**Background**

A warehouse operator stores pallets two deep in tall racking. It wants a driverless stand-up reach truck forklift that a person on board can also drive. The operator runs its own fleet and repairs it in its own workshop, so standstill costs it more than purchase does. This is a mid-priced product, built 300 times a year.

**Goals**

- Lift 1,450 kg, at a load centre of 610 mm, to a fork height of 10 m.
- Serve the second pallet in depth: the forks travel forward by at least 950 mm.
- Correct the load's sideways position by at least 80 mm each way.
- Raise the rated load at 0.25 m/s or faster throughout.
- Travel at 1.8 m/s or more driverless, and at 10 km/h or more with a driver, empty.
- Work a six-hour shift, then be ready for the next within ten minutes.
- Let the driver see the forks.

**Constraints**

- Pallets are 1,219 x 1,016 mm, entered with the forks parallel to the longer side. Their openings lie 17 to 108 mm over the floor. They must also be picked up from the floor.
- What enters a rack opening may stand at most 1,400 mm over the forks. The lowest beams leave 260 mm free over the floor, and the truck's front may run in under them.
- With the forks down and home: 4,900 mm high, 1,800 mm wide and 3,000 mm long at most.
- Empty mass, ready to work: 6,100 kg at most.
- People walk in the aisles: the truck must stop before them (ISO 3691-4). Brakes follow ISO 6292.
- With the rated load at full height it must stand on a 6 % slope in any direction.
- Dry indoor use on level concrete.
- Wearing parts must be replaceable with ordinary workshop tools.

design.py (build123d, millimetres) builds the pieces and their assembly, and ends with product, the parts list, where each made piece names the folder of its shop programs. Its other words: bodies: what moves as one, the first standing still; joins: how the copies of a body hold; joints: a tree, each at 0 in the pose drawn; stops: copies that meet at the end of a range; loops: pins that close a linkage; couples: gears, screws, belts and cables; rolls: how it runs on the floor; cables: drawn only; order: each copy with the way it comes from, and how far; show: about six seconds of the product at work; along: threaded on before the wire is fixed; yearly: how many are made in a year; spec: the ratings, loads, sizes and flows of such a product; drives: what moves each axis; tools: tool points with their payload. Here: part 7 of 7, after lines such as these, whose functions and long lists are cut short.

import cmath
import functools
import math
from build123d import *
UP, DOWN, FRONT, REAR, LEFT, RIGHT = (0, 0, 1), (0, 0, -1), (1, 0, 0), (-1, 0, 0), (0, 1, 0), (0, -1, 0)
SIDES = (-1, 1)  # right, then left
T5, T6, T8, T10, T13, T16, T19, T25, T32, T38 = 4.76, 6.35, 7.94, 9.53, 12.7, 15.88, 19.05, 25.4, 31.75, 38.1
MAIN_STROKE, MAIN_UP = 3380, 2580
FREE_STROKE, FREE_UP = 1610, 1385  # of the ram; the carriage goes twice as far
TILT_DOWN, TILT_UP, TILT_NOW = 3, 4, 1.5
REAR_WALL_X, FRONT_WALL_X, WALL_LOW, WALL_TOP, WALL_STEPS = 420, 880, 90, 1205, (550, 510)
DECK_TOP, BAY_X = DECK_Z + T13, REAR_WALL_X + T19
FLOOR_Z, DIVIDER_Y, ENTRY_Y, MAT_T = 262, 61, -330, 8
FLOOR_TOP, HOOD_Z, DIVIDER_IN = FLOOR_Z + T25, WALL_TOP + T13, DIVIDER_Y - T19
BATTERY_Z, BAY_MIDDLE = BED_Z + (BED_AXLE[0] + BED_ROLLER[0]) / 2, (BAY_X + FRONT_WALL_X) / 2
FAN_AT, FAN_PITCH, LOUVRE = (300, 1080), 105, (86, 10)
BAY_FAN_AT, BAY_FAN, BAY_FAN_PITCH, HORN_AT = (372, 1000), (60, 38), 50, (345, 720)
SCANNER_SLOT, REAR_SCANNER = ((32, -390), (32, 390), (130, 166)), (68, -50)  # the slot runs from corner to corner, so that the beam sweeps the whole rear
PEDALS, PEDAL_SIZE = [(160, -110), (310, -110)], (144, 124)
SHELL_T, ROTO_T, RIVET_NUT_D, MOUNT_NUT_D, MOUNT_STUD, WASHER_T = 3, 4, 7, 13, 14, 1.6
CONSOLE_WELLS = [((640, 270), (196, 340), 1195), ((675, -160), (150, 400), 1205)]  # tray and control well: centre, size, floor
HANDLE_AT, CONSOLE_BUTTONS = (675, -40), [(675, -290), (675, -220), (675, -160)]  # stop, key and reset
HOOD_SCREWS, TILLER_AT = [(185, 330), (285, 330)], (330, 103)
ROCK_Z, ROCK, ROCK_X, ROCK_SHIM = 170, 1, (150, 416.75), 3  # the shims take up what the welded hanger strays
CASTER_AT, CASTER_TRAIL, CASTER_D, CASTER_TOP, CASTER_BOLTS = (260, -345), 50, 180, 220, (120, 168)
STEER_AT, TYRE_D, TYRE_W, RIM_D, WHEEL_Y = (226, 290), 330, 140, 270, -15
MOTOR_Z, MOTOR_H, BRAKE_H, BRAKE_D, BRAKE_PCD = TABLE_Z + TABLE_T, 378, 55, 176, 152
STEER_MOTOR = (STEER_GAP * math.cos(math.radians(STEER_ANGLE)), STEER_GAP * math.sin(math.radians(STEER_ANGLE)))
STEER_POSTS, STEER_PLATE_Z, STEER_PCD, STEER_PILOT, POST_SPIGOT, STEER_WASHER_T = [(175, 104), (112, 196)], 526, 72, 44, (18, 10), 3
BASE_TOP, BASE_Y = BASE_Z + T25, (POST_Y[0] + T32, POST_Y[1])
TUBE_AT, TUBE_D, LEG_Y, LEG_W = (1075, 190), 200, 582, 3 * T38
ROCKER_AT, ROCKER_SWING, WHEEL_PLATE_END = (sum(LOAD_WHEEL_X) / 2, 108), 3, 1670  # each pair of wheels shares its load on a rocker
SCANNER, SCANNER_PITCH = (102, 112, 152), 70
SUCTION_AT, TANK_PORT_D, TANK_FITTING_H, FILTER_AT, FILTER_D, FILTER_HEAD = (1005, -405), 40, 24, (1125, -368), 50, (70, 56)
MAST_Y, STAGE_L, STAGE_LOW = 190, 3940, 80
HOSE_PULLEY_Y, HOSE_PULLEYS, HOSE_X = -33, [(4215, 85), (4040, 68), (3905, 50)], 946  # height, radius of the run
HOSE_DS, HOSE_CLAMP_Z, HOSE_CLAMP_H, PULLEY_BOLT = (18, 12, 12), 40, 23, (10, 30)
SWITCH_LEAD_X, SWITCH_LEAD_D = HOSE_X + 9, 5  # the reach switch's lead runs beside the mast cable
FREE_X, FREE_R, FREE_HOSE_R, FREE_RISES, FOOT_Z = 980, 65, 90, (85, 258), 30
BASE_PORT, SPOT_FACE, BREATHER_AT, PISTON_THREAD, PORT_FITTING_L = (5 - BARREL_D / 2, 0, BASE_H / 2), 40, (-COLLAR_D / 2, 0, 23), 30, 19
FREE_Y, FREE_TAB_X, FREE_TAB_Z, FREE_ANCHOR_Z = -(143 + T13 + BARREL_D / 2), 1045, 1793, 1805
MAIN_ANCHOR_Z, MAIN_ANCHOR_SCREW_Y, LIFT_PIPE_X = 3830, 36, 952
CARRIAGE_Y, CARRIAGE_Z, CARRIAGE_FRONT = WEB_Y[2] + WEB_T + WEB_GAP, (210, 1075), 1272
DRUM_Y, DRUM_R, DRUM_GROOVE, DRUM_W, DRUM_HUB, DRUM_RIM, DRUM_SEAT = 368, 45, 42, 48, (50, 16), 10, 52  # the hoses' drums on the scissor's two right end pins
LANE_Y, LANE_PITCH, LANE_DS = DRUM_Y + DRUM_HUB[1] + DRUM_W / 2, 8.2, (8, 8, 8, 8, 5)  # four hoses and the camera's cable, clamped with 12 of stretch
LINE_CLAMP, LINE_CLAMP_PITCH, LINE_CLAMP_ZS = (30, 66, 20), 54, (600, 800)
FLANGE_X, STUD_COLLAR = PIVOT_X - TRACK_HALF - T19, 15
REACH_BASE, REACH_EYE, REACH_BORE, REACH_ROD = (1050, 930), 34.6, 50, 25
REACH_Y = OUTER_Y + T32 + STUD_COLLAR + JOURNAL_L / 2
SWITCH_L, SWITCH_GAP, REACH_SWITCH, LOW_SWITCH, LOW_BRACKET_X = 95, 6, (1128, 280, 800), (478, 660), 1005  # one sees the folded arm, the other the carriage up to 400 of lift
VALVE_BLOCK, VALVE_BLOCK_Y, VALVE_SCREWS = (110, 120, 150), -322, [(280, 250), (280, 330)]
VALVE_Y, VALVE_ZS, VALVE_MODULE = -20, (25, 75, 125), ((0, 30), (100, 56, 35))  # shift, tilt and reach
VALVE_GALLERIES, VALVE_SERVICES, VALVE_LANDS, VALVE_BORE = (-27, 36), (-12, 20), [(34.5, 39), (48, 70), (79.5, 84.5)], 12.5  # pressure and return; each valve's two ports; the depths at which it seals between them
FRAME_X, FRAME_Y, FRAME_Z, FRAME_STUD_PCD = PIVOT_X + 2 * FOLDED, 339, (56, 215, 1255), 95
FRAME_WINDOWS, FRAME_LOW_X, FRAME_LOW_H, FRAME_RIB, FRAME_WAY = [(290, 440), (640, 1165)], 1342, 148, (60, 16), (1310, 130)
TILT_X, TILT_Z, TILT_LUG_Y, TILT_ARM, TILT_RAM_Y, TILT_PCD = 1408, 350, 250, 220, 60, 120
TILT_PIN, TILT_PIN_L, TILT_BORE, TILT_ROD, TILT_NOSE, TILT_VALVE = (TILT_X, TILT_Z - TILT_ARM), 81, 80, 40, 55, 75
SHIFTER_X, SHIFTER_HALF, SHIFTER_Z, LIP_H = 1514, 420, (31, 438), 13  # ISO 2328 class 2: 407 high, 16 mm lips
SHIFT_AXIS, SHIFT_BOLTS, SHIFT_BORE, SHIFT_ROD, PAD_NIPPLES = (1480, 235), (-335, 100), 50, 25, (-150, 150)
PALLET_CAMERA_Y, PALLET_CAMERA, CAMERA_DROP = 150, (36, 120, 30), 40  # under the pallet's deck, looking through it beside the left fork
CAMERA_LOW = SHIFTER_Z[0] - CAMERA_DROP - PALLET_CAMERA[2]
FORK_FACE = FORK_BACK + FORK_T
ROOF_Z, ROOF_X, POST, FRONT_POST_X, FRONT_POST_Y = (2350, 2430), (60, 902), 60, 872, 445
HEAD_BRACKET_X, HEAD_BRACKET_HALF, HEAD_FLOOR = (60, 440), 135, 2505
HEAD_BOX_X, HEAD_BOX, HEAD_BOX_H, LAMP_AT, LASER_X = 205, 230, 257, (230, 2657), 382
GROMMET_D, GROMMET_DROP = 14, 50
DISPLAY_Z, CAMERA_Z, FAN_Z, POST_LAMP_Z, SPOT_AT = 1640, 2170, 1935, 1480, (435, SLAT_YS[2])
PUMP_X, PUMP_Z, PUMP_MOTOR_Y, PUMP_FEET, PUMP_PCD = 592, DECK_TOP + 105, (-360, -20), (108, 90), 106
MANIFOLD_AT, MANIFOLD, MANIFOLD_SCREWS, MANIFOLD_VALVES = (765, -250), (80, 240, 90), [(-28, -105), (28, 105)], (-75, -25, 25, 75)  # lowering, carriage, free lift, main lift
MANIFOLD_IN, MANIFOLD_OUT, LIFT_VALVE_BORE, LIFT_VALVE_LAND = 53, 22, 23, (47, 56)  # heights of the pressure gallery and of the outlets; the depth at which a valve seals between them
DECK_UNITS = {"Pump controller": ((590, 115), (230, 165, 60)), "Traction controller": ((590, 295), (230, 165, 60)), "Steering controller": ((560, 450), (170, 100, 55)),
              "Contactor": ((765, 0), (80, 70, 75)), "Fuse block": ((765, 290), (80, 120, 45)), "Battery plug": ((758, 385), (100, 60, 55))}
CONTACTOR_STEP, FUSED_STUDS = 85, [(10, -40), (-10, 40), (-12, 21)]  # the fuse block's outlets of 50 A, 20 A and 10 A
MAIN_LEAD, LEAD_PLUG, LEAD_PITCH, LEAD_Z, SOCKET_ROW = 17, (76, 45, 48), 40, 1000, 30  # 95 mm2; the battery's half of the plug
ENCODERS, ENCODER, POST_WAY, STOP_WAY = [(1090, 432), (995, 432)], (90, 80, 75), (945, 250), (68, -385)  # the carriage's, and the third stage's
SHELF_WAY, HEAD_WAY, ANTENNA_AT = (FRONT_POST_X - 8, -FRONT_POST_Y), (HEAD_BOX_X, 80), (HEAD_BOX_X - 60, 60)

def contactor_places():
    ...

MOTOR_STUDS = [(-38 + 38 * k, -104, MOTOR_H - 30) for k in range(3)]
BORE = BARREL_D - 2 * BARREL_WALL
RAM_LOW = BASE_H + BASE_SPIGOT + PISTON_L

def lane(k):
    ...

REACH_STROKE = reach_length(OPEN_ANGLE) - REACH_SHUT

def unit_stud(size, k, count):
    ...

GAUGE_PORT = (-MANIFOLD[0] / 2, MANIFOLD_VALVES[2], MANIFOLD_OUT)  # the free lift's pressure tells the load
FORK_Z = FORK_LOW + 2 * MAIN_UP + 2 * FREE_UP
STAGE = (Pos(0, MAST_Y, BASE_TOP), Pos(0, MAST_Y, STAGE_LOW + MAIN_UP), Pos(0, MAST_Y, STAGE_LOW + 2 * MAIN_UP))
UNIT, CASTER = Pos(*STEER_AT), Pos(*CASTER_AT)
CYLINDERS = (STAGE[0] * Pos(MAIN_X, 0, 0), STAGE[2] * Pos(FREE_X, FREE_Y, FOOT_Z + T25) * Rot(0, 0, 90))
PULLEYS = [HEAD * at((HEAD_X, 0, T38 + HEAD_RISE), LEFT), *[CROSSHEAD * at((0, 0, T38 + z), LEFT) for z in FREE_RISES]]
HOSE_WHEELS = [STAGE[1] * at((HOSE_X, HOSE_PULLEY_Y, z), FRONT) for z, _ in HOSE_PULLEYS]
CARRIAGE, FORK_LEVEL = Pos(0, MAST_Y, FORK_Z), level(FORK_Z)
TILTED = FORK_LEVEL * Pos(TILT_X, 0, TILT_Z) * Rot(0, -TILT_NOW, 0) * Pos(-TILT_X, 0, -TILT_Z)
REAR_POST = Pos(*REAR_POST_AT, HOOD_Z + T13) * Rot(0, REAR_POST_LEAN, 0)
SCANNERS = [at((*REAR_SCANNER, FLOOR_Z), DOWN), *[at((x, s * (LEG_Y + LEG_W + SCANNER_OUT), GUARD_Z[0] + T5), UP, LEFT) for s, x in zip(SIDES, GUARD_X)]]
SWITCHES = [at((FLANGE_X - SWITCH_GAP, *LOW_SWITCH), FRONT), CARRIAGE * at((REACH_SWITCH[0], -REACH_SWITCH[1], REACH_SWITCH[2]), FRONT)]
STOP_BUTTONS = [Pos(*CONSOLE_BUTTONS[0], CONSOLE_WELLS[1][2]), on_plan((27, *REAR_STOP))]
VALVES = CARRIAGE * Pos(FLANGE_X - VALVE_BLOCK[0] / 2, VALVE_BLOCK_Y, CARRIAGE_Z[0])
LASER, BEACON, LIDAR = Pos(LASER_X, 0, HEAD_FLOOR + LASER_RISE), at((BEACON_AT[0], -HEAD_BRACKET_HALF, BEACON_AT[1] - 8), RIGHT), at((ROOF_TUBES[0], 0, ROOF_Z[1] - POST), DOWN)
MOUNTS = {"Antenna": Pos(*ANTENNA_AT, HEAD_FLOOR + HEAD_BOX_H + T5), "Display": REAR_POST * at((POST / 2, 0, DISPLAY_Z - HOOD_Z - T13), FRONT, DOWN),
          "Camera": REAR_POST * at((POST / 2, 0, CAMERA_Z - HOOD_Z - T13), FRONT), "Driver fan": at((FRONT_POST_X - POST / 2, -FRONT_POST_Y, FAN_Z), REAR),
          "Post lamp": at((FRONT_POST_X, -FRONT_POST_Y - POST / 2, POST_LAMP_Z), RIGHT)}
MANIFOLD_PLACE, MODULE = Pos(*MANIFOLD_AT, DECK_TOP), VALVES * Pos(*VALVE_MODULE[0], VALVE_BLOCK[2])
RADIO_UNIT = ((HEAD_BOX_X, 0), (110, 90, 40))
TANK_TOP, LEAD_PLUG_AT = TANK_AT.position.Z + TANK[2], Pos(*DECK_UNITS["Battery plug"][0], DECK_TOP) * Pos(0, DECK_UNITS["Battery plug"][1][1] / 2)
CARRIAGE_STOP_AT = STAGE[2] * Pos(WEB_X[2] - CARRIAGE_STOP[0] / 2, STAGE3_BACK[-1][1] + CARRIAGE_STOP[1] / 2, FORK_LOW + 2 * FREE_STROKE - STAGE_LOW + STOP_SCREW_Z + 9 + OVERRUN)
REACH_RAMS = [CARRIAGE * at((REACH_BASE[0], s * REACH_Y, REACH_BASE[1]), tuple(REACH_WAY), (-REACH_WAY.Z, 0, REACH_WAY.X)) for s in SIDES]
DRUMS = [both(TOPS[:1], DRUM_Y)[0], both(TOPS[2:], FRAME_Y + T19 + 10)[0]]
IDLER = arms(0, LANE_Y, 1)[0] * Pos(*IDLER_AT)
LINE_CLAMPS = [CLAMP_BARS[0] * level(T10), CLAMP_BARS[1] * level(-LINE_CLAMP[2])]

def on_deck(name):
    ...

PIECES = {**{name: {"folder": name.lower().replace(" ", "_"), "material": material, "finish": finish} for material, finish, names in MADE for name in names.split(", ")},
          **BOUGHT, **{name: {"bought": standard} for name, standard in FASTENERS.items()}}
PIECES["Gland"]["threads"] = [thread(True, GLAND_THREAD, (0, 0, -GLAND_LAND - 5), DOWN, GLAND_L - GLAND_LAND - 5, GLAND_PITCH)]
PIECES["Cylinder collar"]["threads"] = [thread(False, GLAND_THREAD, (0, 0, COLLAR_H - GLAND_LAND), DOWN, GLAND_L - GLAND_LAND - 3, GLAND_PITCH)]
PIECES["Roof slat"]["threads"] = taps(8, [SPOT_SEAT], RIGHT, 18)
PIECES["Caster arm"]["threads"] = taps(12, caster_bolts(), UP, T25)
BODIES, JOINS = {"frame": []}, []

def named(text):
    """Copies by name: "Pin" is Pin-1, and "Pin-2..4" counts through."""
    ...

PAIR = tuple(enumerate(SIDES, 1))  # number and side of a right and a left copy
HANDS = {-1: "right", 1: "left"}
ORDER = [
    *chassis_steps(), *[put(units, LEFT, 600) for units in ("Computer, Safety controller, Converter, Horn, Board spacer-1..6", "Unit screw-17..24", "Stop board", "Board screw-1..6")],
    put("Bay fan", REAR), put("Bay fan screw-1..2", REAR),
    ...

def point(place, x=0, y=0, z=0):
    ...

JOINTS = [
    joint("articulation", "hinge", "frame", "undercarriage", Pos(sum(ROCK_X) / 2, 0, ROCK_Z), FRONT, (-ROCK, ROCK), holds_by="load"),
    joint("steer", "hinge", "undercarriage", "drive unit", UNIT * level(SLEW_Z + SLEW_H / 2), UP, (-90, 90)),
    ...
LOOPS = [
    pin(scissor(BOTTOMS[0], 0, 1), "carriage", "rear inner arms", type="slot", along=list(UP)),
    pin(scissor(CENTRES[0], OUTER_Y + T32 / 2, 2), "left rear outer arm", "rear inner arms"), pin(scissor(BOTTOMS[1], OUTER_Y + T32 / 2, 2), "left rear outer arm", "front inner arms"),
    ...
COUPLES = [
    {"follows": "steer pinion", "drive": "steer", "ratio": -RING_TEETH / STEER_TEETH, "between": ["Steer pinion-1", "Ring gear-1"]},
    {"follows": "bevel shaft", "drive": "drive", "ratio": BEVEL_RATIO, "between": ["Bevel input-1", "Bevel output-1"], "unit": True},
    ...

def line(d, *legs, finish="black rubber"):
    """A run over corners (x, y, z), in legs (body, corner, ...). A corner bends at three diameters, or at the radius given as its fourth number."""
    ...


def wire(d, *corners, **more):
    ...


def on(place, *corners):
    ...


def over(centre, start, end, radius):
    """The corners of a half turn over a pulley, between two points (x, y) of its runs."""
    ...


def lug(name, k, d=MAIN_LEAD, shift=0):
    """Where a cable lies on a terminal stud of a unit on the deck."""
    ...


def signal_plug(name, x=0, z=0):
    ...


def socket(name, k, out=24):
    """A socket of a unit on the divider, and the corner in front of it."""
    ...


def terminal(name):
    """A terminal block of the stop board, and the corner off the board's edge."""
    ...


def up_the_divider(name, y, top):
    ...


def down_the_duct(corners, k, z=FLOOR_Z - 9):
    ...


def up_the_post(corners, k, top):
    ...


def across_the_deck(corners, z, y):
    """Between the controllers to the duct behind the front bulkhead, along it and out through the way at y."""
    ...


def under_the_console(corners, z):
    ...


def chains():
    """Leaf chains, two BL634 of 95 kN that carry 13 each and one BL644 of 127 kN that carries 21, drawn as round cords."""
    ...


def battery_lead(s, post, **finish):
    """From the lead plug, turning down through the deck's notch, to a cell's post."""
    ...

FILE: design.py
def power_cables():
    red, main = {"finish": "#b3261e rubber"}, functools.partial(wire, MAIN_LEAD)
    plug, pump, traction, fuse = [[lug(name, k) for k in range(5)] for name in ("Battery plug", "Pump controller", "Traction controller", "Fuse block")]
    steering_fuse, converter_fuse, key_fuse = on(on_deck("Fuse block"), *[(*q, DECK_UNITS["Fuse block"][1][2] + 3.5) for q in FUSED_STUDS])
    cables = [battery_lead(1, BAY_MIDDLE + 42, **red), battery_lead(-1, BAY_MIDDLE - 94),
              main(plug[1], fuse[1], **red), main(fuse[0], (755, 265, fuse[0][2]), (755, 215, lug("Contactor", 0)[2]), lug("Contactor", 0, shift=2), **red),
              main(lug("Contactor", 1, shift=2), lug("Contactor", 1, shift=1), **red), main(lug("Contactor", 0, shift=1), (715, 85, lug("Contactor", 0)[2]), pump[4], **red), main(pump[4], traction[4], **red),
              main(plug[0], (690, 420, traction[3][2]), (traction[3][0], 360, traction[3][2]), traction[3]), main(traction[3], pump[3]),
              wire(7, steering_fuse, (792, 215, 1062), (792, 60, 1062), lug("Contactor", 1, 7), **red), wire(7, lug("Contactor", 0, 7), (712, 20, 1062), (712, 440, 1062), lug("Steering controller", 4, 7), **red),
              wire(7, lug("Battery plug", 0, 7), (700, 462, 1030), (620, 462, 1030), lug("Steering controller", 3, 7)),
              wire(7, converter_fuse, (712, 330, 1011), (712, 205, 976), (385, 205, 976), *socket("Converter", 1, 40)[::-1], **red),
              wire(7, lug("Pump controller", 3, 7), (pump[3][0], 213, 1036), (500, 213, 1036), (455, 220, 1000), (392, 220, 1000), *socket("Converter", 2, 40)[::-1]),
              line(9, ("frame", lug("Steering controller", 0, 9), (370, 450, lug("Steering controller", 0, 9)[2])), ("undercarriage", *on(UNIT * Pos(*STEER_MOTOR), (0, 0, 920), (0, 0, STEER_PLATE_Z + T13 + 320))))]
    (x, y), under_key = CONSOLE_BUTTONS[1], CONSOLE_WELLS[1][2] - 65
    from_the_key = lambda dx, z: [(x + dx, y, under_key + 30), (x + dx, y, under_key), (x + dx, 5, under_key), (x + dx, 5, z)]
    cables += [wire(4, *from_the_key(5, key_fuse[2]), (712, 5, key_fuse[2]), (712, *key_fuse[1:]), key_fuse, **red),
               *[wire(4, *from_the_key(-5, 1075), (*signal_plug(name, 8)[:2], 1075), signal_plug(name, 8), **red) for name in ("Pump controller", "Traction controller", "Steering controller")],
               wire(4, *from_the_key(-5, 1003), *under_the_console([*socket("Converter", 3, 30), (400, 141, 900), (400, 103, 1003)], 1003)[-2::-1], **red)]
    for k, dy in enumerate((0, -15, 15)):
        (a, b, z), phase, (sx, sy, sz), top = lug("Traction controller", k, 13), lug("Pump controller", k, 13), MOTOR_STUDS[k], PUMP_Z + 112.5
        cables += [line(13, ("frame", (a, b, z), (a - 35, b + dy + 0.5, z), (STEER_AT[0], b + dy, z)), ("drive unit", *on(UNIT, (sx, sy - 12.5, 930), (sx, sy - 12.5, MOTOR_Z + sz))), finish="#d9661f rubber"),
                   wire(13, phase, (phase[0], 35, z), (PUMP_X + 30 * (k - 1), 30, top), (PUMP_X + 30 * (k - 1), PUMP_MOTOR_Y[1] - 25, top), finish="#d9661f rubber")]
    return cables

def control_cables():
    pump, traction, steering = "Pump controller", "Traction controller", "Steering controller"
    hop, safety = lambda a, b: wire(6, a, (*a[:2], 1055), (*b[:2], 1055), b), functools.partial(socket, "Safety controller")
    gauge = point(MANIFOLD_PLACE * Pos(GAUGE_PORT), -40)
    coils = [[(730, 100, 1130), *on(Pos(MANIFOLD_AT[0], MANIFOLD_AT[1] + y), (-35, 0, 1130), (0, 0, 1130), (0, 0, DECK_TOP + MANIFOLD[2] + 60))] for y in MANIFOLD_VALVES]
    brake_top, well_z, under_floor = MOTOR_Z + MOTOR_H + BRAKE_H, CONSOLE_WELLS[1][2], [(123.5, 30, FLOOR_Z - 9), (123.5, PEDALS[0][1], FLOOR_Z - 9)]
    cables = [wire(6, *terminal(name), (terminal(name)[0][0], end[1][1], terminal(name)[1][2]), *end[::-1])
              for name, end in (("supply", socket("Converter", 0)), ("computer", socket("Computer", 4)), ("safety controller", safety(7)), ("read-back", safety(13)), ("channel 2", safety(14)), ("channel 1", safety(15)))]
    cables += [wire(6, *socket("Computer", 7), (385, 205, 1016), (590, 205, 1016), (590, 205, 1055), signal_plug(pump, z=32), signal_plug(pump)),
               hop(signal_plug(pump, -15), signal_plug(traction, -15)), hop(signal_plug(traction, 15), signal_plug(steering)), wire(6, *safety(5, 29), *socket("Computer", 2)[::-1]),
               line(5, ("drive unit", *on(UNIT, (0, 0, brake_top + 30), (0, 0, 990))), ("frame", (400, 312, 1012), (460, 312, 1012), (485, 325, 1020), signal_plug(traction, -70, -4), signal_plug(traction, -25, -4))),
               line(5, ("frame", *up_the_divider("brake", 74, 950), (*STEER_AT, 975)), ("drive unit", *on(UNIT, (50, 18, 910), (50, 18, brake_top)))),
               line(5, ("drive unit", *on(UNIT, (0, -14, brake_top + 30), (0, -14, 985))), ("frame", (safety(6)[0][0], 150, 975), *safety(6, 34)[::-1])),
               wire(4, *up_the_divider("brake driver", 98, 940), (400, 278, 1008), (462, 278, 1008), signal_plug(traction, -128, -4), signal_plug(traction, -25, -4)),
               wire(4, *up_the_divider("fan", 80, 1110), (400, 508, 1110), (FAN_AT[0] + 60, 508, 1110)), wire(4, *up_the_divider("fan", 85, 1104), (400, BAY_FAN_AT[0], 1104), (400, BAY_FAN_AT[0], BAY_FAN_AT[1] + BAY_FAN[0] / 2)),
               wire(4, *safety(12), (HORN_AT[0], 140, HORN_AT[1]), (HORN_AT[0], DIVIDER_Y + 44, HORN_AT[1])),
               wire(4, gauge, (668, *gauge[1:]), (668, 15, gauge[2]), (668, 15, 1048), signal_plug(pump, 20, 25), signal_plug(pump, 20)),
               wire(4, *under_the_console([*safety(20, 30), (400, 146, safety(20)[0][2]), (400, 108, gauge[2])], gauge[2])[:-1], (662, 10, gauge[2]), (662, *gauge[1:]), gauge),
               line(4, ("frame", *down_the_duct(terminal("brake"), 4), *under_floor, (123.5, CASTER_AT[1], FLOOR_Z - 9)), ("undercarriage", *on(CASTER, (-136.5, 0, CASTER_TOP - 6), (-75, 0, CASTER_TOP - 6)))),
               wire(6, *socket("Computer", 5), (TILLER_AT[0], 148, WALL_TOP - 14), (*TILLER_AT, WALL_TOP - 14), (*TILLER_AT, HOOD_Z)),
               wire(6, *under_the_console([*socket("Computer", 6), (385, 145, 1015), (395, 110, 1010)], 1010), (HANDLE_AT[0], 5, well_z - 25), (*HANDLE_AT, well_z - 25), (*HANDLE_AT, well_z)),
               *[wire(4, *under_the_console([*safety(9 + k, 30), (400, 146, safety(9)[0][2]), (400, 88 + 5 * k, 995)], 995), (HANDLE_AT[0], 5, well_z - 65), (*q, well_z - 65), (*q, well_z - 35)) for k, q in enumerate(CONSOLE_BUTTONS)],
               wire(4, *down_the_duct(safety(8), 0), *under_floor, (*STOP_WAY, FLOOR_Z - 9), (*STOP_WAY, 820), *on(STOP_BUTTONS[1], (-40, 0, -58), (0, 0, -58), (0, 0, -35))),
               *[wire(4, *down_the_duct(safety(k), k + 1), *under_floor, (*q, FLOOR_Z - 9), (*q, FLOOR_TOP)) for k, q in enumerate(PEDALS)],
               wire(6, *down_the_duct(safety(2, 36), 3, 225), (REAR_SCANNER[0], 40, 225), (REAR_SCANNER[0], REAR_SCANNER[1] + SCANNER[1] / 2, 225)),
               *[wire(4, *up_the_divider("contactors", 104, 930), (385, 205, 984), (715, 205, 984), (715, y, 984), (x - 24, y, 984)) for x, y in contactor_places()],
               *[wire(4, *safety(21, 40), (385, 205, 990), (715, 205, 990), (715, y, 990), (x - 24, y, 990)) for x, y in contactor_places()],
               *[wire(4, signal_plug(pump, 25, -4), signal_plug(pump, 52, -4), signal_plug(pump, 52, 107), *coil) for coil in coils],
               wire(4, *safety(22, 40), (385, 205, 996), (715, 205, 996), (715, 205, 1130), *coils[0])]
    (right, left), outside = [point(s, z=40) for s in SCANNERS[1:]], LEG_Y + LEG_W + 9
    (lead, reel), (second_lead, second_reel) = [[point(Pos(*centre, BASE_TOP), *unit_stud(ENCODER, k, 2)) for k in (0, 1)] for centre in ENCODERS]
    return [*cables,
            wire(6, *across_the_deck(safety(3, 30), 990, -405), (916, -405, 900), (909.5, -405, 870), (909.5, -405, right[2]), (945, -470, right[2]), (945, *right[1:]), (right[0] - SCANNER[1] / 2, *right[1:])),
            wire(6, *across_the_deck(safety(4, 30), 996, 414), (916, 414, POST_WAY[1]), (POST_WAY[0], 465, POST_WAY[1]), (POST_WAY[0], outside, POST_WAY[1]), (1195, outside, left[2]), (1205, *left[1:]), (left[0] - SCANNER[1] / 2, *left[1:])),
            wire(6, *across_the_deck(safety(16, 40), 1002, 426), (916, 426, 215), (*second_lead[:2], 215), second_lead),
            wire(6, *across_the_deck(safety(17, 40), 1008, 433), (916, 433, 222), (960, 475, 215), (1020, 475, 215), (*lead[:2], 215), lead),
            wire(5, *across_the_deck(safety(18, 40), 984, 407), (916, 407, LOW_SWITCH[1]), (945, *LOW_SWITCH), point(SWITCHES[0], z=-SWITCH_L)),
            line(1.2, ("frame", reel), ("carriage", (*reel[:2], FORK_Z + CARRIAGE_Z[0])), finish="steel"), line(1.2, ("frame", second_reel), ("stage 3", point(CARRIAGE_STOP_AT, -25, 20)), finish="steel")]


def guard_cables():
    data, roof, gap = socket("Computer", 1), ROOF_Z[1] - POST / 2, ROOF_Z[1] + 25
    supply = [*terminal("auxiliary"), (215, 128, terminal("auxiliary")[1][2]), (190, 138, 1130)]
    radio = [point(Pos(*RADIO_UNIT[0], HEAD_FLOOR), *unit_stud(RADIO_UNIT[1], k, 2)) for k in (0, 1)]
    into_box = lambda k: on(Pos(*HEAD_WAY, HEAD_FLOOR), (5 * k, 0, -28), (5 * k, 0, 80))
    tip = lambda name, more=0: point(MOUNTS[name], z=-MOUNT_STUD - more)
    display, camera = [z - HOOD_Z - T13 - GROMMET_DROP for z in (DISPLAY_Z, CAMERA_Z)]
    return [wire(5, *up_the_post(data, 0, DISPLAY_Z - GROMMET_DROP), *on(REAR_POST, (POST / 2 + 20, 0, display))), wire(5, *up_the_post(data, 4, CAMERA_Z - GROMMET_DROP), *on(REAR_POST, (70, 0, camera), (70, 0, camera + 18))),
            wire(5, *up_the_post(data, 2, gap - 8), *into_box(0), (*radio[1][:2], HEAD_FLOOR + 80), radio[1]),
            wire(4, radio[0], (*radio[0][:2], 2590), (104, 101, 2650), (104, 101, 2725), (*ANTENNA_AT, 2730), tip("Antenna")),
            *[wire(4, *up_the_post(supply, 4 + s, gap - 8), *into_box(s), (LAMP_AT[0], 20, 2610), (LAMP_AT[0], 20, LAMP_AT[1]), (LAMP_AT[0], s * (HEAD_BOX / 2 - 14), LAMP_AT[1])) for s in SIDES],
            wire(5, *up_the_post(data, 7, gap), (LASER_X, 0, gap), point(LASER)),
            wire(4, *up_the_post(supply, 1, gap), point(BEACON, z=-70), point(BEACON)),
            wire(5, *up_the_post(data, 6, roof + 4), point(LIDAR, z=-34), point(LIDAR)),
            wire(4, *up_the_post(supply, 0, gap - 8), *on(Pos(*SPOT_AT), (-15, 58, gap - 8), (-15, 58, ROOF_Z[1] - 122), (-15, 41.5, ROOF_Z[1] - 122))),
            *[wire(4, *up_the_divider("driver's fan", 112, 988), (457, 112, 988), (457, -512, 988), *on(Pos(*SHELF_WAY), (0, -67, 988), (0, 0, 988), (0, 0, 1200)), tip(name, 20), tip(name)) for name in ("Driver fan", "Post lamp")]]


def up_the_mast(k, x, corners):
    """From the front bulkhead over one of the second stage's pulleys to the third stage's clamp."""
    r, y = HOSE_PULLEYS[k][1], MAST_Y + HOSE_PULLEY_Y
    return [("frame", *corners, (x, y + r, 1170)), ("stage 2", *over(HOSE_WHEELS[k], (x, y + r), (x, y - r), r))]


def to_the_carriage(k, x, lane, corners, ends, d=None):
    """On from the clamp: under the third stage's wall, up the free-lift cylinder and over its crosshead."""
    y, rear, front, low, riser = FREE_Y - 13 * lane, FREE_X - FREE_HOSE_R, FREE_X + FREE_HOSE_R, -12 - 6 * k, (x + 8, FREE_Y - 54 - 12 * k)
    return line(d or HOSE_DS[k], *up_the_mast(k, x, corners), ("stage 3", *on(STAGE[2], (x, HOSE_PULLEY_Y - HOSE_PULLEYS[k][1], low), (*riser, low), (*riser, 1480), (rear, y, 1720))),
                ("free ram", *over(PULLEYS[2], (rear, MAST_Y + y), (front, MAST_Y + y), FREE_HOSE_R)), ("carriage", *on(CARRIAGE, (front, y, 570)), *ends))


def along_the_scissor(k, start, *ends):
    """From a clamp on the carriage over the first drum, under the idler and over the second drum to a clamp on the fork frame."""
    y, r = MAST_Y - LANE_Y - lane(k), DRUM_R
    rear, front = [complex(point(c, z=LINE_CLAMP[2] / 2)[0], point(c)[2]) for c in LINE_CLAMPS]
    first, idler, second = [complex(*point(place)[::2]) for place in (DRUMS[0], IDLER, DRUMS[1])]
    down, up = [cmath.phase(b - a) + s * math.asin(2 * r / abs(b - a)) for a, b, s in ((first, idler, -1), (idler, second, 1))]
    corners = lambda *points: [(q.real, y, q.imag) for q in points]
    wrap = lambda c, way, *headings: [(c.real + way * (r + 0.2) * math.tan(h / 2), y, c.imag + way * r, r) for h in headings]
    return line(LANE_DS[k], ("carriage", *start, *corners(rear - 110j, rear + 40j), *wrap(first, 1, -math.pi / 2, -down)), ("right rear outer arm", *wrap(idler, -1, -down, -up)),
                ("fork frame", *wrap(second, 1, -up, math.pi / 2), *corners(front + 50j, front - 50j), (FRAME_X - 32, y, FORK_Z + 520)), *ends)


def hoses():
    """The pump's pressure line and the main lift's are steel pipe 22 x 2; each line's end fittings are left out."""
    back, auxiliary, free, main = [MANIFOLD_PLACE * Pos(MANIFOLD[0] / 2, y, MANIFOLD_OUT) for y in MANIFOLD_VALVES]
    suction, filter_head = point(Pos(*SUCTION_AT, TANK_TOP + TANK_FITTING_H)), Pos(*FILTER_AT, TANK_TOP + 30)
    inlet, free_port = point(MANIFOLD_PLACE, 0, MANIFOLD[1] / 2, MANIFOLD_IN), point(CYLINDERS[1] * Pos(BASE_PORT), -PORT_FITTING_L)
    port, into = point(CYLINDERS[0] * Pos(BASE_PORT), -PORT_FITTING_L), lambda end: [point(end, z=50), point(end)]
    hop, pipe, gallery = lambda banjo: on(banjo, (21, 14, 14), (21, 38, 38)), {"finish": "zinc steel"}, lambda k: VALVES * Pos(VALVE_GALLERIES[k], VALVE_Y, VALVE_BLOCK[2])
    plug = lambda k: MODULE * Pos(unit_stud(VALVE_MODULE[1], k, 4))
    lines = [wire(40, suction, (*suction[:2], 1002), (820, suction[1], 1002), (700, -425, 1045), (PUMP_X + 41, -425, 1045)),
             wire(22, (PUMP_X, -420, PUMP_Z + 55), (PUMP_X, -420, 1192), (inlet[0], -420, 1192), (inlet[0], -62, 1160), (inlet[0], -62, inlet[2]), inlet, **pipe),
             wire(26, point(back), point(back, 130), *on(filter_head, (-75, 0, 0), (-FILTER_HEAD[0] / 2, 0, 0))),
             wire(22, *on(main, (21, 20, 0), (21, 80, 0)), (820, 20, 975), (817, 355, 1002), (LIFT_PIPE_X, 355, 1002), (LIFT_PIPE_X, 355, port[2]), (LIFT_PIPE_X, *port[1:]), port, **pipe),
             line(HOSE_DS[0], *up_the_mast(0, HOSE_X, [*hop(free), (835, 260, 1000), (HOSE_X, 260, 1000)]),
                  ("stage 3", *on(STAGE[2], (HOSE_X, HOSE_PULLEY_Y - HOSE_PULLEYS[0][1], -30), (FREE_X + 5, FREE_Y - 116, -30)), (FREE_X, MAST_Y + FREE_Y - 116, free_port[2]), free_port)),
             to_the_carriage(1, HOSE_X - 6, -1, [*hop(auxiliary), (850, -100, 1012), (850, 272, 981), (HOSE_X - 6, 272, 981)], into(gallery(0))),
             to_the_carriage(1, HOSE_X + 6, 1, [*on(filter_head, (-21, 28, 10), (-45, 60, 10)), (1000, -305, 1016), (940, -332, 1016), (862, -332, 1016), (858, 286, 994), (HOSE_X + 2, 286, 994)], into(gallery(1))),
             to_the_carriage(2, HOSE_X, 0, [*socket("Computer", 0, 60), (385, 205, 1010), (700, 205, 1010), (740, 215, 1010), (815, 215, 1010), (850, 278, 1011), (HOSE_X - 6, 278, 1011)], into(plug(2))),
             to_the_carriage(2, SWITCH_LEAD_X, -1.68, [*socket("Safety controller", 19, 40), (385, 205, 1000), (700, 205, 1000), (740, 215, 1000), (815, 215, 1000), (850, 262, 1011), (SWITCH_LEAD_X, 262, 1011)],
                             [*on(CARRIAGE, (1070, -240, 545), (1005, -REACH_SWITCH[1], 580)), *[point(SWITCHES[1], z=-SWITCH_L - q) for q in (28, 0)]], SWITCH_LEAD_D)]
    service = lambda k, n, out, dx=0, dz=0: point(VALVES, VALVE_SERVICES[n] + dx, -VALVE_BLOCK[1] / 2 - out, VALVE_ZS[k] + dz)
    forward = lambda k, n: [service(k, n, 0), service(k, n, 27), service(k, n, 27, 85 - 14 * n, 35)]
    for n, along in enumerate((66, REACH_STROKE + 96)):
        beside, rising = 45 + 10 * n, REACH_BASE[0] - 30
        loop = ((-25, beside, -40), (32, beside, -40), (32, beside, along), (32, 10, along))  # over the barrel's pivot, so that it slackens as the barrel swings up
        right, left = [[(Pos(0, s * y) * ram * Pos(x, 0, z)).position for x, y, z in loop] for s, ram in zip(SIDES, REACH_RAMS)]
        ahead, under, rear = CARRIAGE_FRONT - 12 + 10 * n, CARRIAGE_Z[0] - 20, FLANGE_X - 10
        lines += [line(8, ("carriage", service(2, n, 20, dz=20), service(2, n, 20, dz=120), *on(CARRIAGE, (rising, -REACH_Y - beside, 760))), ("right reach barrel", *right)),
                  line(8, ("carriage", service(2, n, 30), service(2, n, 56), *on(CARRIAGE, (1025 + 22 * n, -430, under), (ahead, -420, under), (ahead, 255 + 10 * n, under), (rear, 255 + 10 * n, under), (rear, 255 + 10 * n, 640), (rising, REACH_Y + beside, 760))), ("left reach barrel", *left)),
                  along_the_scissor(n, forward(1, n), ("fork frame", *on(FORK_LEVEL, *[(FRAME_WAY[0] - 6 + 12 * n, y, FRAME_WAY[1]) for y in (-197 - 9 * n, -120)], *[(1275 + 42 * n, TILT_RAM_Y - y, FRAME_WAY[1]) for y in (120, TILT_VALVE)]))),
                  along_the_scissor(2 + n, forward(0, n), ("tilt frame", *on(TILTED, *[(q, -240 - 30 * n, SHIFT_AXIS[1]) for q in (1345, SHIFT_AXIS[0] - SHIFT_BORE / 2 - 5)])))]
    coil, top = -VALVE_BLOCK[0] / 2 - 30, VALVE_BLOCK[2] + VALVE_MODULE[1][2] + 22
    return [*lines, *[line(4, ("carriage", point(plug(0)), point(plug(0), z=22), *on(VALVES, (coil, 18, top), (coil, 18, h), (coil, VALVE_Y + 19, h)))) for h in VALVE_ZS],
            along_the_scissor(4, [point(plug(3)), point(plug(3), z=30), point(plug(3), 20, -128, 60)], ("fork frame", *on(FORK_LEVEL, (1345, -230, 18))), ("shifter", *on(TILTED, (1440, 60, 16), *[(x, PALLET_CAMERA_Y, CAMERA_LOW + 15) for x in (1470, SHIFTER_X + (T16 - PALLET_CAMERA[0]) / 2)])))]


# Oil
#   The pump draws from the tank and feeds the manifold's gallery, 106 l/min at most, through its check valve; its relief opens at 18 MPa.
#   Lifting: the pump runs and the main or the free lift's valve opens. Lowering: that valve and the lowering valve open, with the pump at rest. With no current all four are shut.
#   The fourth valve feeds the carriage's block, whose three valves work reach, tilt and shift. All oil goes back through the return filter, 125 mm from the dip tube.
#   Over the main lift's last metre the pump slows to 40 l/min, as the oil falls to 150 mm.
# Supply rails
#   36 V, 650 A at most: battery, 95 mm2 leads, plug (700 A), fuse block (630 A), contactors 3 and 2 (700 A) in series, pump and traction controllers; the 50 A fuse and contactor 1 feed the steering controller.
#   36 V by the key, 2 A: the 10 A fuse and the key switch feed the three controllers' key inputs and the converter's enable input. Each controller charges its capacitors from there through its own resistor,
#   and the contactors close only when all three report 90 %. With the key off, nothing draws from the battery.
#   24 V, 16.5 A of 20: converter (20 A fuse), stop board; its fuses feed the computer, the safety controller, the fans, the guard's lamps and the stop circuit.
#   5 V, 0.1 A: from the traction controller to the motor encoder.
# Drivers and inputs
#   Traction motor (390 A peak) and its encoder: traction controller, three 50 mm2 phases and a lead that twist over the steering axis. The encoder's second lead goes to the safety controller.
#   Pump motor (560 A peak): pump controller, three 50 mm2 phases. It reads the pressure sensor, and its valve drivers work the manifold's four valves.
#   Steering motor (45 A peak) and its angle sensor: steering controller, one hybrid cable; the angle reaches the safety controller by safe CAN.
#   Both stop buttons (two channels each), key, reset button, three safety scanners, two pedals and the horn: safety controller, M12 leads. After a stop button only the reset button starts the truck again.
#   Contactor coils (1.9 A): the stop board's two force-guided relays in series, one on each channel of the safety controller, which reads them back before each start, and each contactor's mirror contact by a lead of its own.
#   Lowering valve (0.83 A): plus from an output of the safety controller, which every stop cuts; minus from the pump controller's valve driver.
#   Motor brake and caster brake (3 A together): plus from the same relays, minus from the traction controller's brake driver, which sets them at every standstill while pump and steering stay live.
#   Both height encoders, the switch that sees the carriage low, the switch that sees the scissor home and the pressure sensor, two channels each: safety controller, which passes their values to the computer.
#   Cooling fan, bay fan, driver's fan and lamps: stop board.
#   Tiller, handle and the three controllers: computer, CAN. Navigation laser, rear lidar, camera, display and radio: computer, powered Ethernet through the rear post.
#   The carriage's three valves and the pallet camera: valve module, and from there the computer, by the mast cable over the cable pulley and the crosshead.
#   The stroke sensors' leads run with their cylinders' hoses to the valve module, and are not drawn
# Stopping
#   The safety controller watches the speed against height, reach and load, and cuts the drives if it is passed or if a sensor's two channels, or an encoder and its switch, disagree.
#   Carriage up to 400 and scissor home: 2 m/s driverless, with the load carried over the scanners' plane; with the key on hand and both pedals down, 10.4 km/h empty and 8 km/h laden.
#   Raised higher: 0.3 m/s. Scissor out: 0.15 m/s. A dead stop from either has under a quarter of the energy that tips the laden truck at 10 m.
#   From 2 m/s, laden, at 1.5 m/s2 and with 0.3 s of delay, it stops in 1.9 m, in a field of 4 m.
CABLES = [*chains(), *power_cables(), *control_cables(), *guard_cables(), *hoses()]

WORKING, RELIEF = 16, 18  # MPa


def by_oil(name, by, speed, bore, rod=0, times=1):
    """A cylinder's drive, rated on the rod's side if a rod is given; times: the number of cylinders, or the lever in metres. Its shut valve is the brake."""
    area = times * math.pi * (bore**2 - rod**2) / 4
    return {"joint": name, "by": named(by), "rated": round(area * WORKING, -2), "peak": round(area * RELIEF, -2), "speed": speed, "brake": True}


# From each lift's port to the room under its piston; the rest of the oil's way lies in hoses and bought valves
FLOWS = [{"of": "oil", "bar": 10 * RELIEF, "in": point(c * Pos(BASE_PORT), 3 - PORT_FITTING_L), "out": point(c, z=RAM_LOW), "bore": 16} for c in CYLINDERS]

product = {
    "name": "Autonomous double-reach truck",
    "yearly": 300,
    "pieces": PIECES,
    "bodies": BODIES,
    "joins": JOINS,
    "joints": JOINTS,
    "loops": LOOPS,
    "couples": COUPLES,
    "stops": [{"joint": "articulation", "at": -ROCK, "between": ["Caster arm-1", "Rock stop-1"]}, {"joint": "articulation", "at": ROCK, "between": ["Drive plate-1", "Rock stop-2"]},
              *[{"joint": HANDS[s] + " rocker", "at": way * ROCKER_SWING, "between": [f"Wheel axle-{2 * k - (way > 0)}", f"Toe cheek-{2 * k}"]} for k, s in PAIR for way in SIDES]],
    "rolls": {"along": list(FRONT), "wheels": [["drive", "Drive tyre-1"], ["caster wheels", "Caster wheels-1"], *[[f"load wheel {k}", f"Load tyre-{k}"] for k in range(1, 5)]], "driven_by": "drive"},
    "drives": [
        {"joint": "drive", "by": ["Traction motor-1", "Traction rotor-1"], "rated": 410, "peak": 1080, "speed": 1000, "brake": True},  # 20:1; limited to 10.4 km/h by hand, empty
        {"joint": "steer", "by": ["Steer motor-1", "Steer output-1"], "rated": 520, "peak": 700, "speed": 70},
        by_oil("main lift", "Main barrel, Piston-1", 390, BORE),  # empty; 230 with the rated load
        by_oil("free lift", "Free barrel, Piston-2", 160, BORE),
        by_oil("reach", "Reach barrel, Reach rod", 20, REACH_BORE, REACH_ROD, 2),
        by_oil("tilt", "Tilt barrel, Tilt rod", 2.5, TILT_BORE, times=TILT_ARM / 1000),  # the load only ever pushes it in
        by_oil("side shift", "Shift barrel, Shift rod", 50, SHIFT_BORE, SHIFT_ROD),
    ],
    # With the rated load at 10 m the mast leans 40 to the right on a level floor, and is a factor of 5 from buckling. Counting its bending and play and the axle's swing, the truck then stands on a slope
    # of 4.5 % ahead (scissor out) and 5.6 % to the left, 6.6 % about the tyres' edges; empty at that height, on 7.5 and 9.2 % to the left.
    "tools": [{"on": "Fork-1", "at": point(TILTED, FORK_FACE + 610), "payload_kg": 1450}],
    "cables": CABLES,
    "order": ORDER,
    "show": [
        {"move": {"main lift": 250, "steer": 0}, "seconds": 0.8},
        {"move": {"reach": REACH_STROKE, "side shift": 80}, "seconds": 1.3},
        {"move": {"tilt": -TILT_NOW - 1, "free lift": -75}, "seconds": 0.6},
        {"move": {"reach": 0, "side shift": 0, "tilt": TILT_UP - TILT_NOW}, "seconds": 1.1},
        {"move": {"main lift": -MAIN_UP}, "seconds": 1.5},
        {"move": {"free lift": 175 - FREE_UP}, "seconds": 1.1},
        {"move": {"drive": -360}, "seconds": 1},
        {"move": {"steer": 60}, "seconds": 0.6},
    ],
    "spec": {"grams": 5_500_000, "volts": 36, "flows": FLOWS},
}
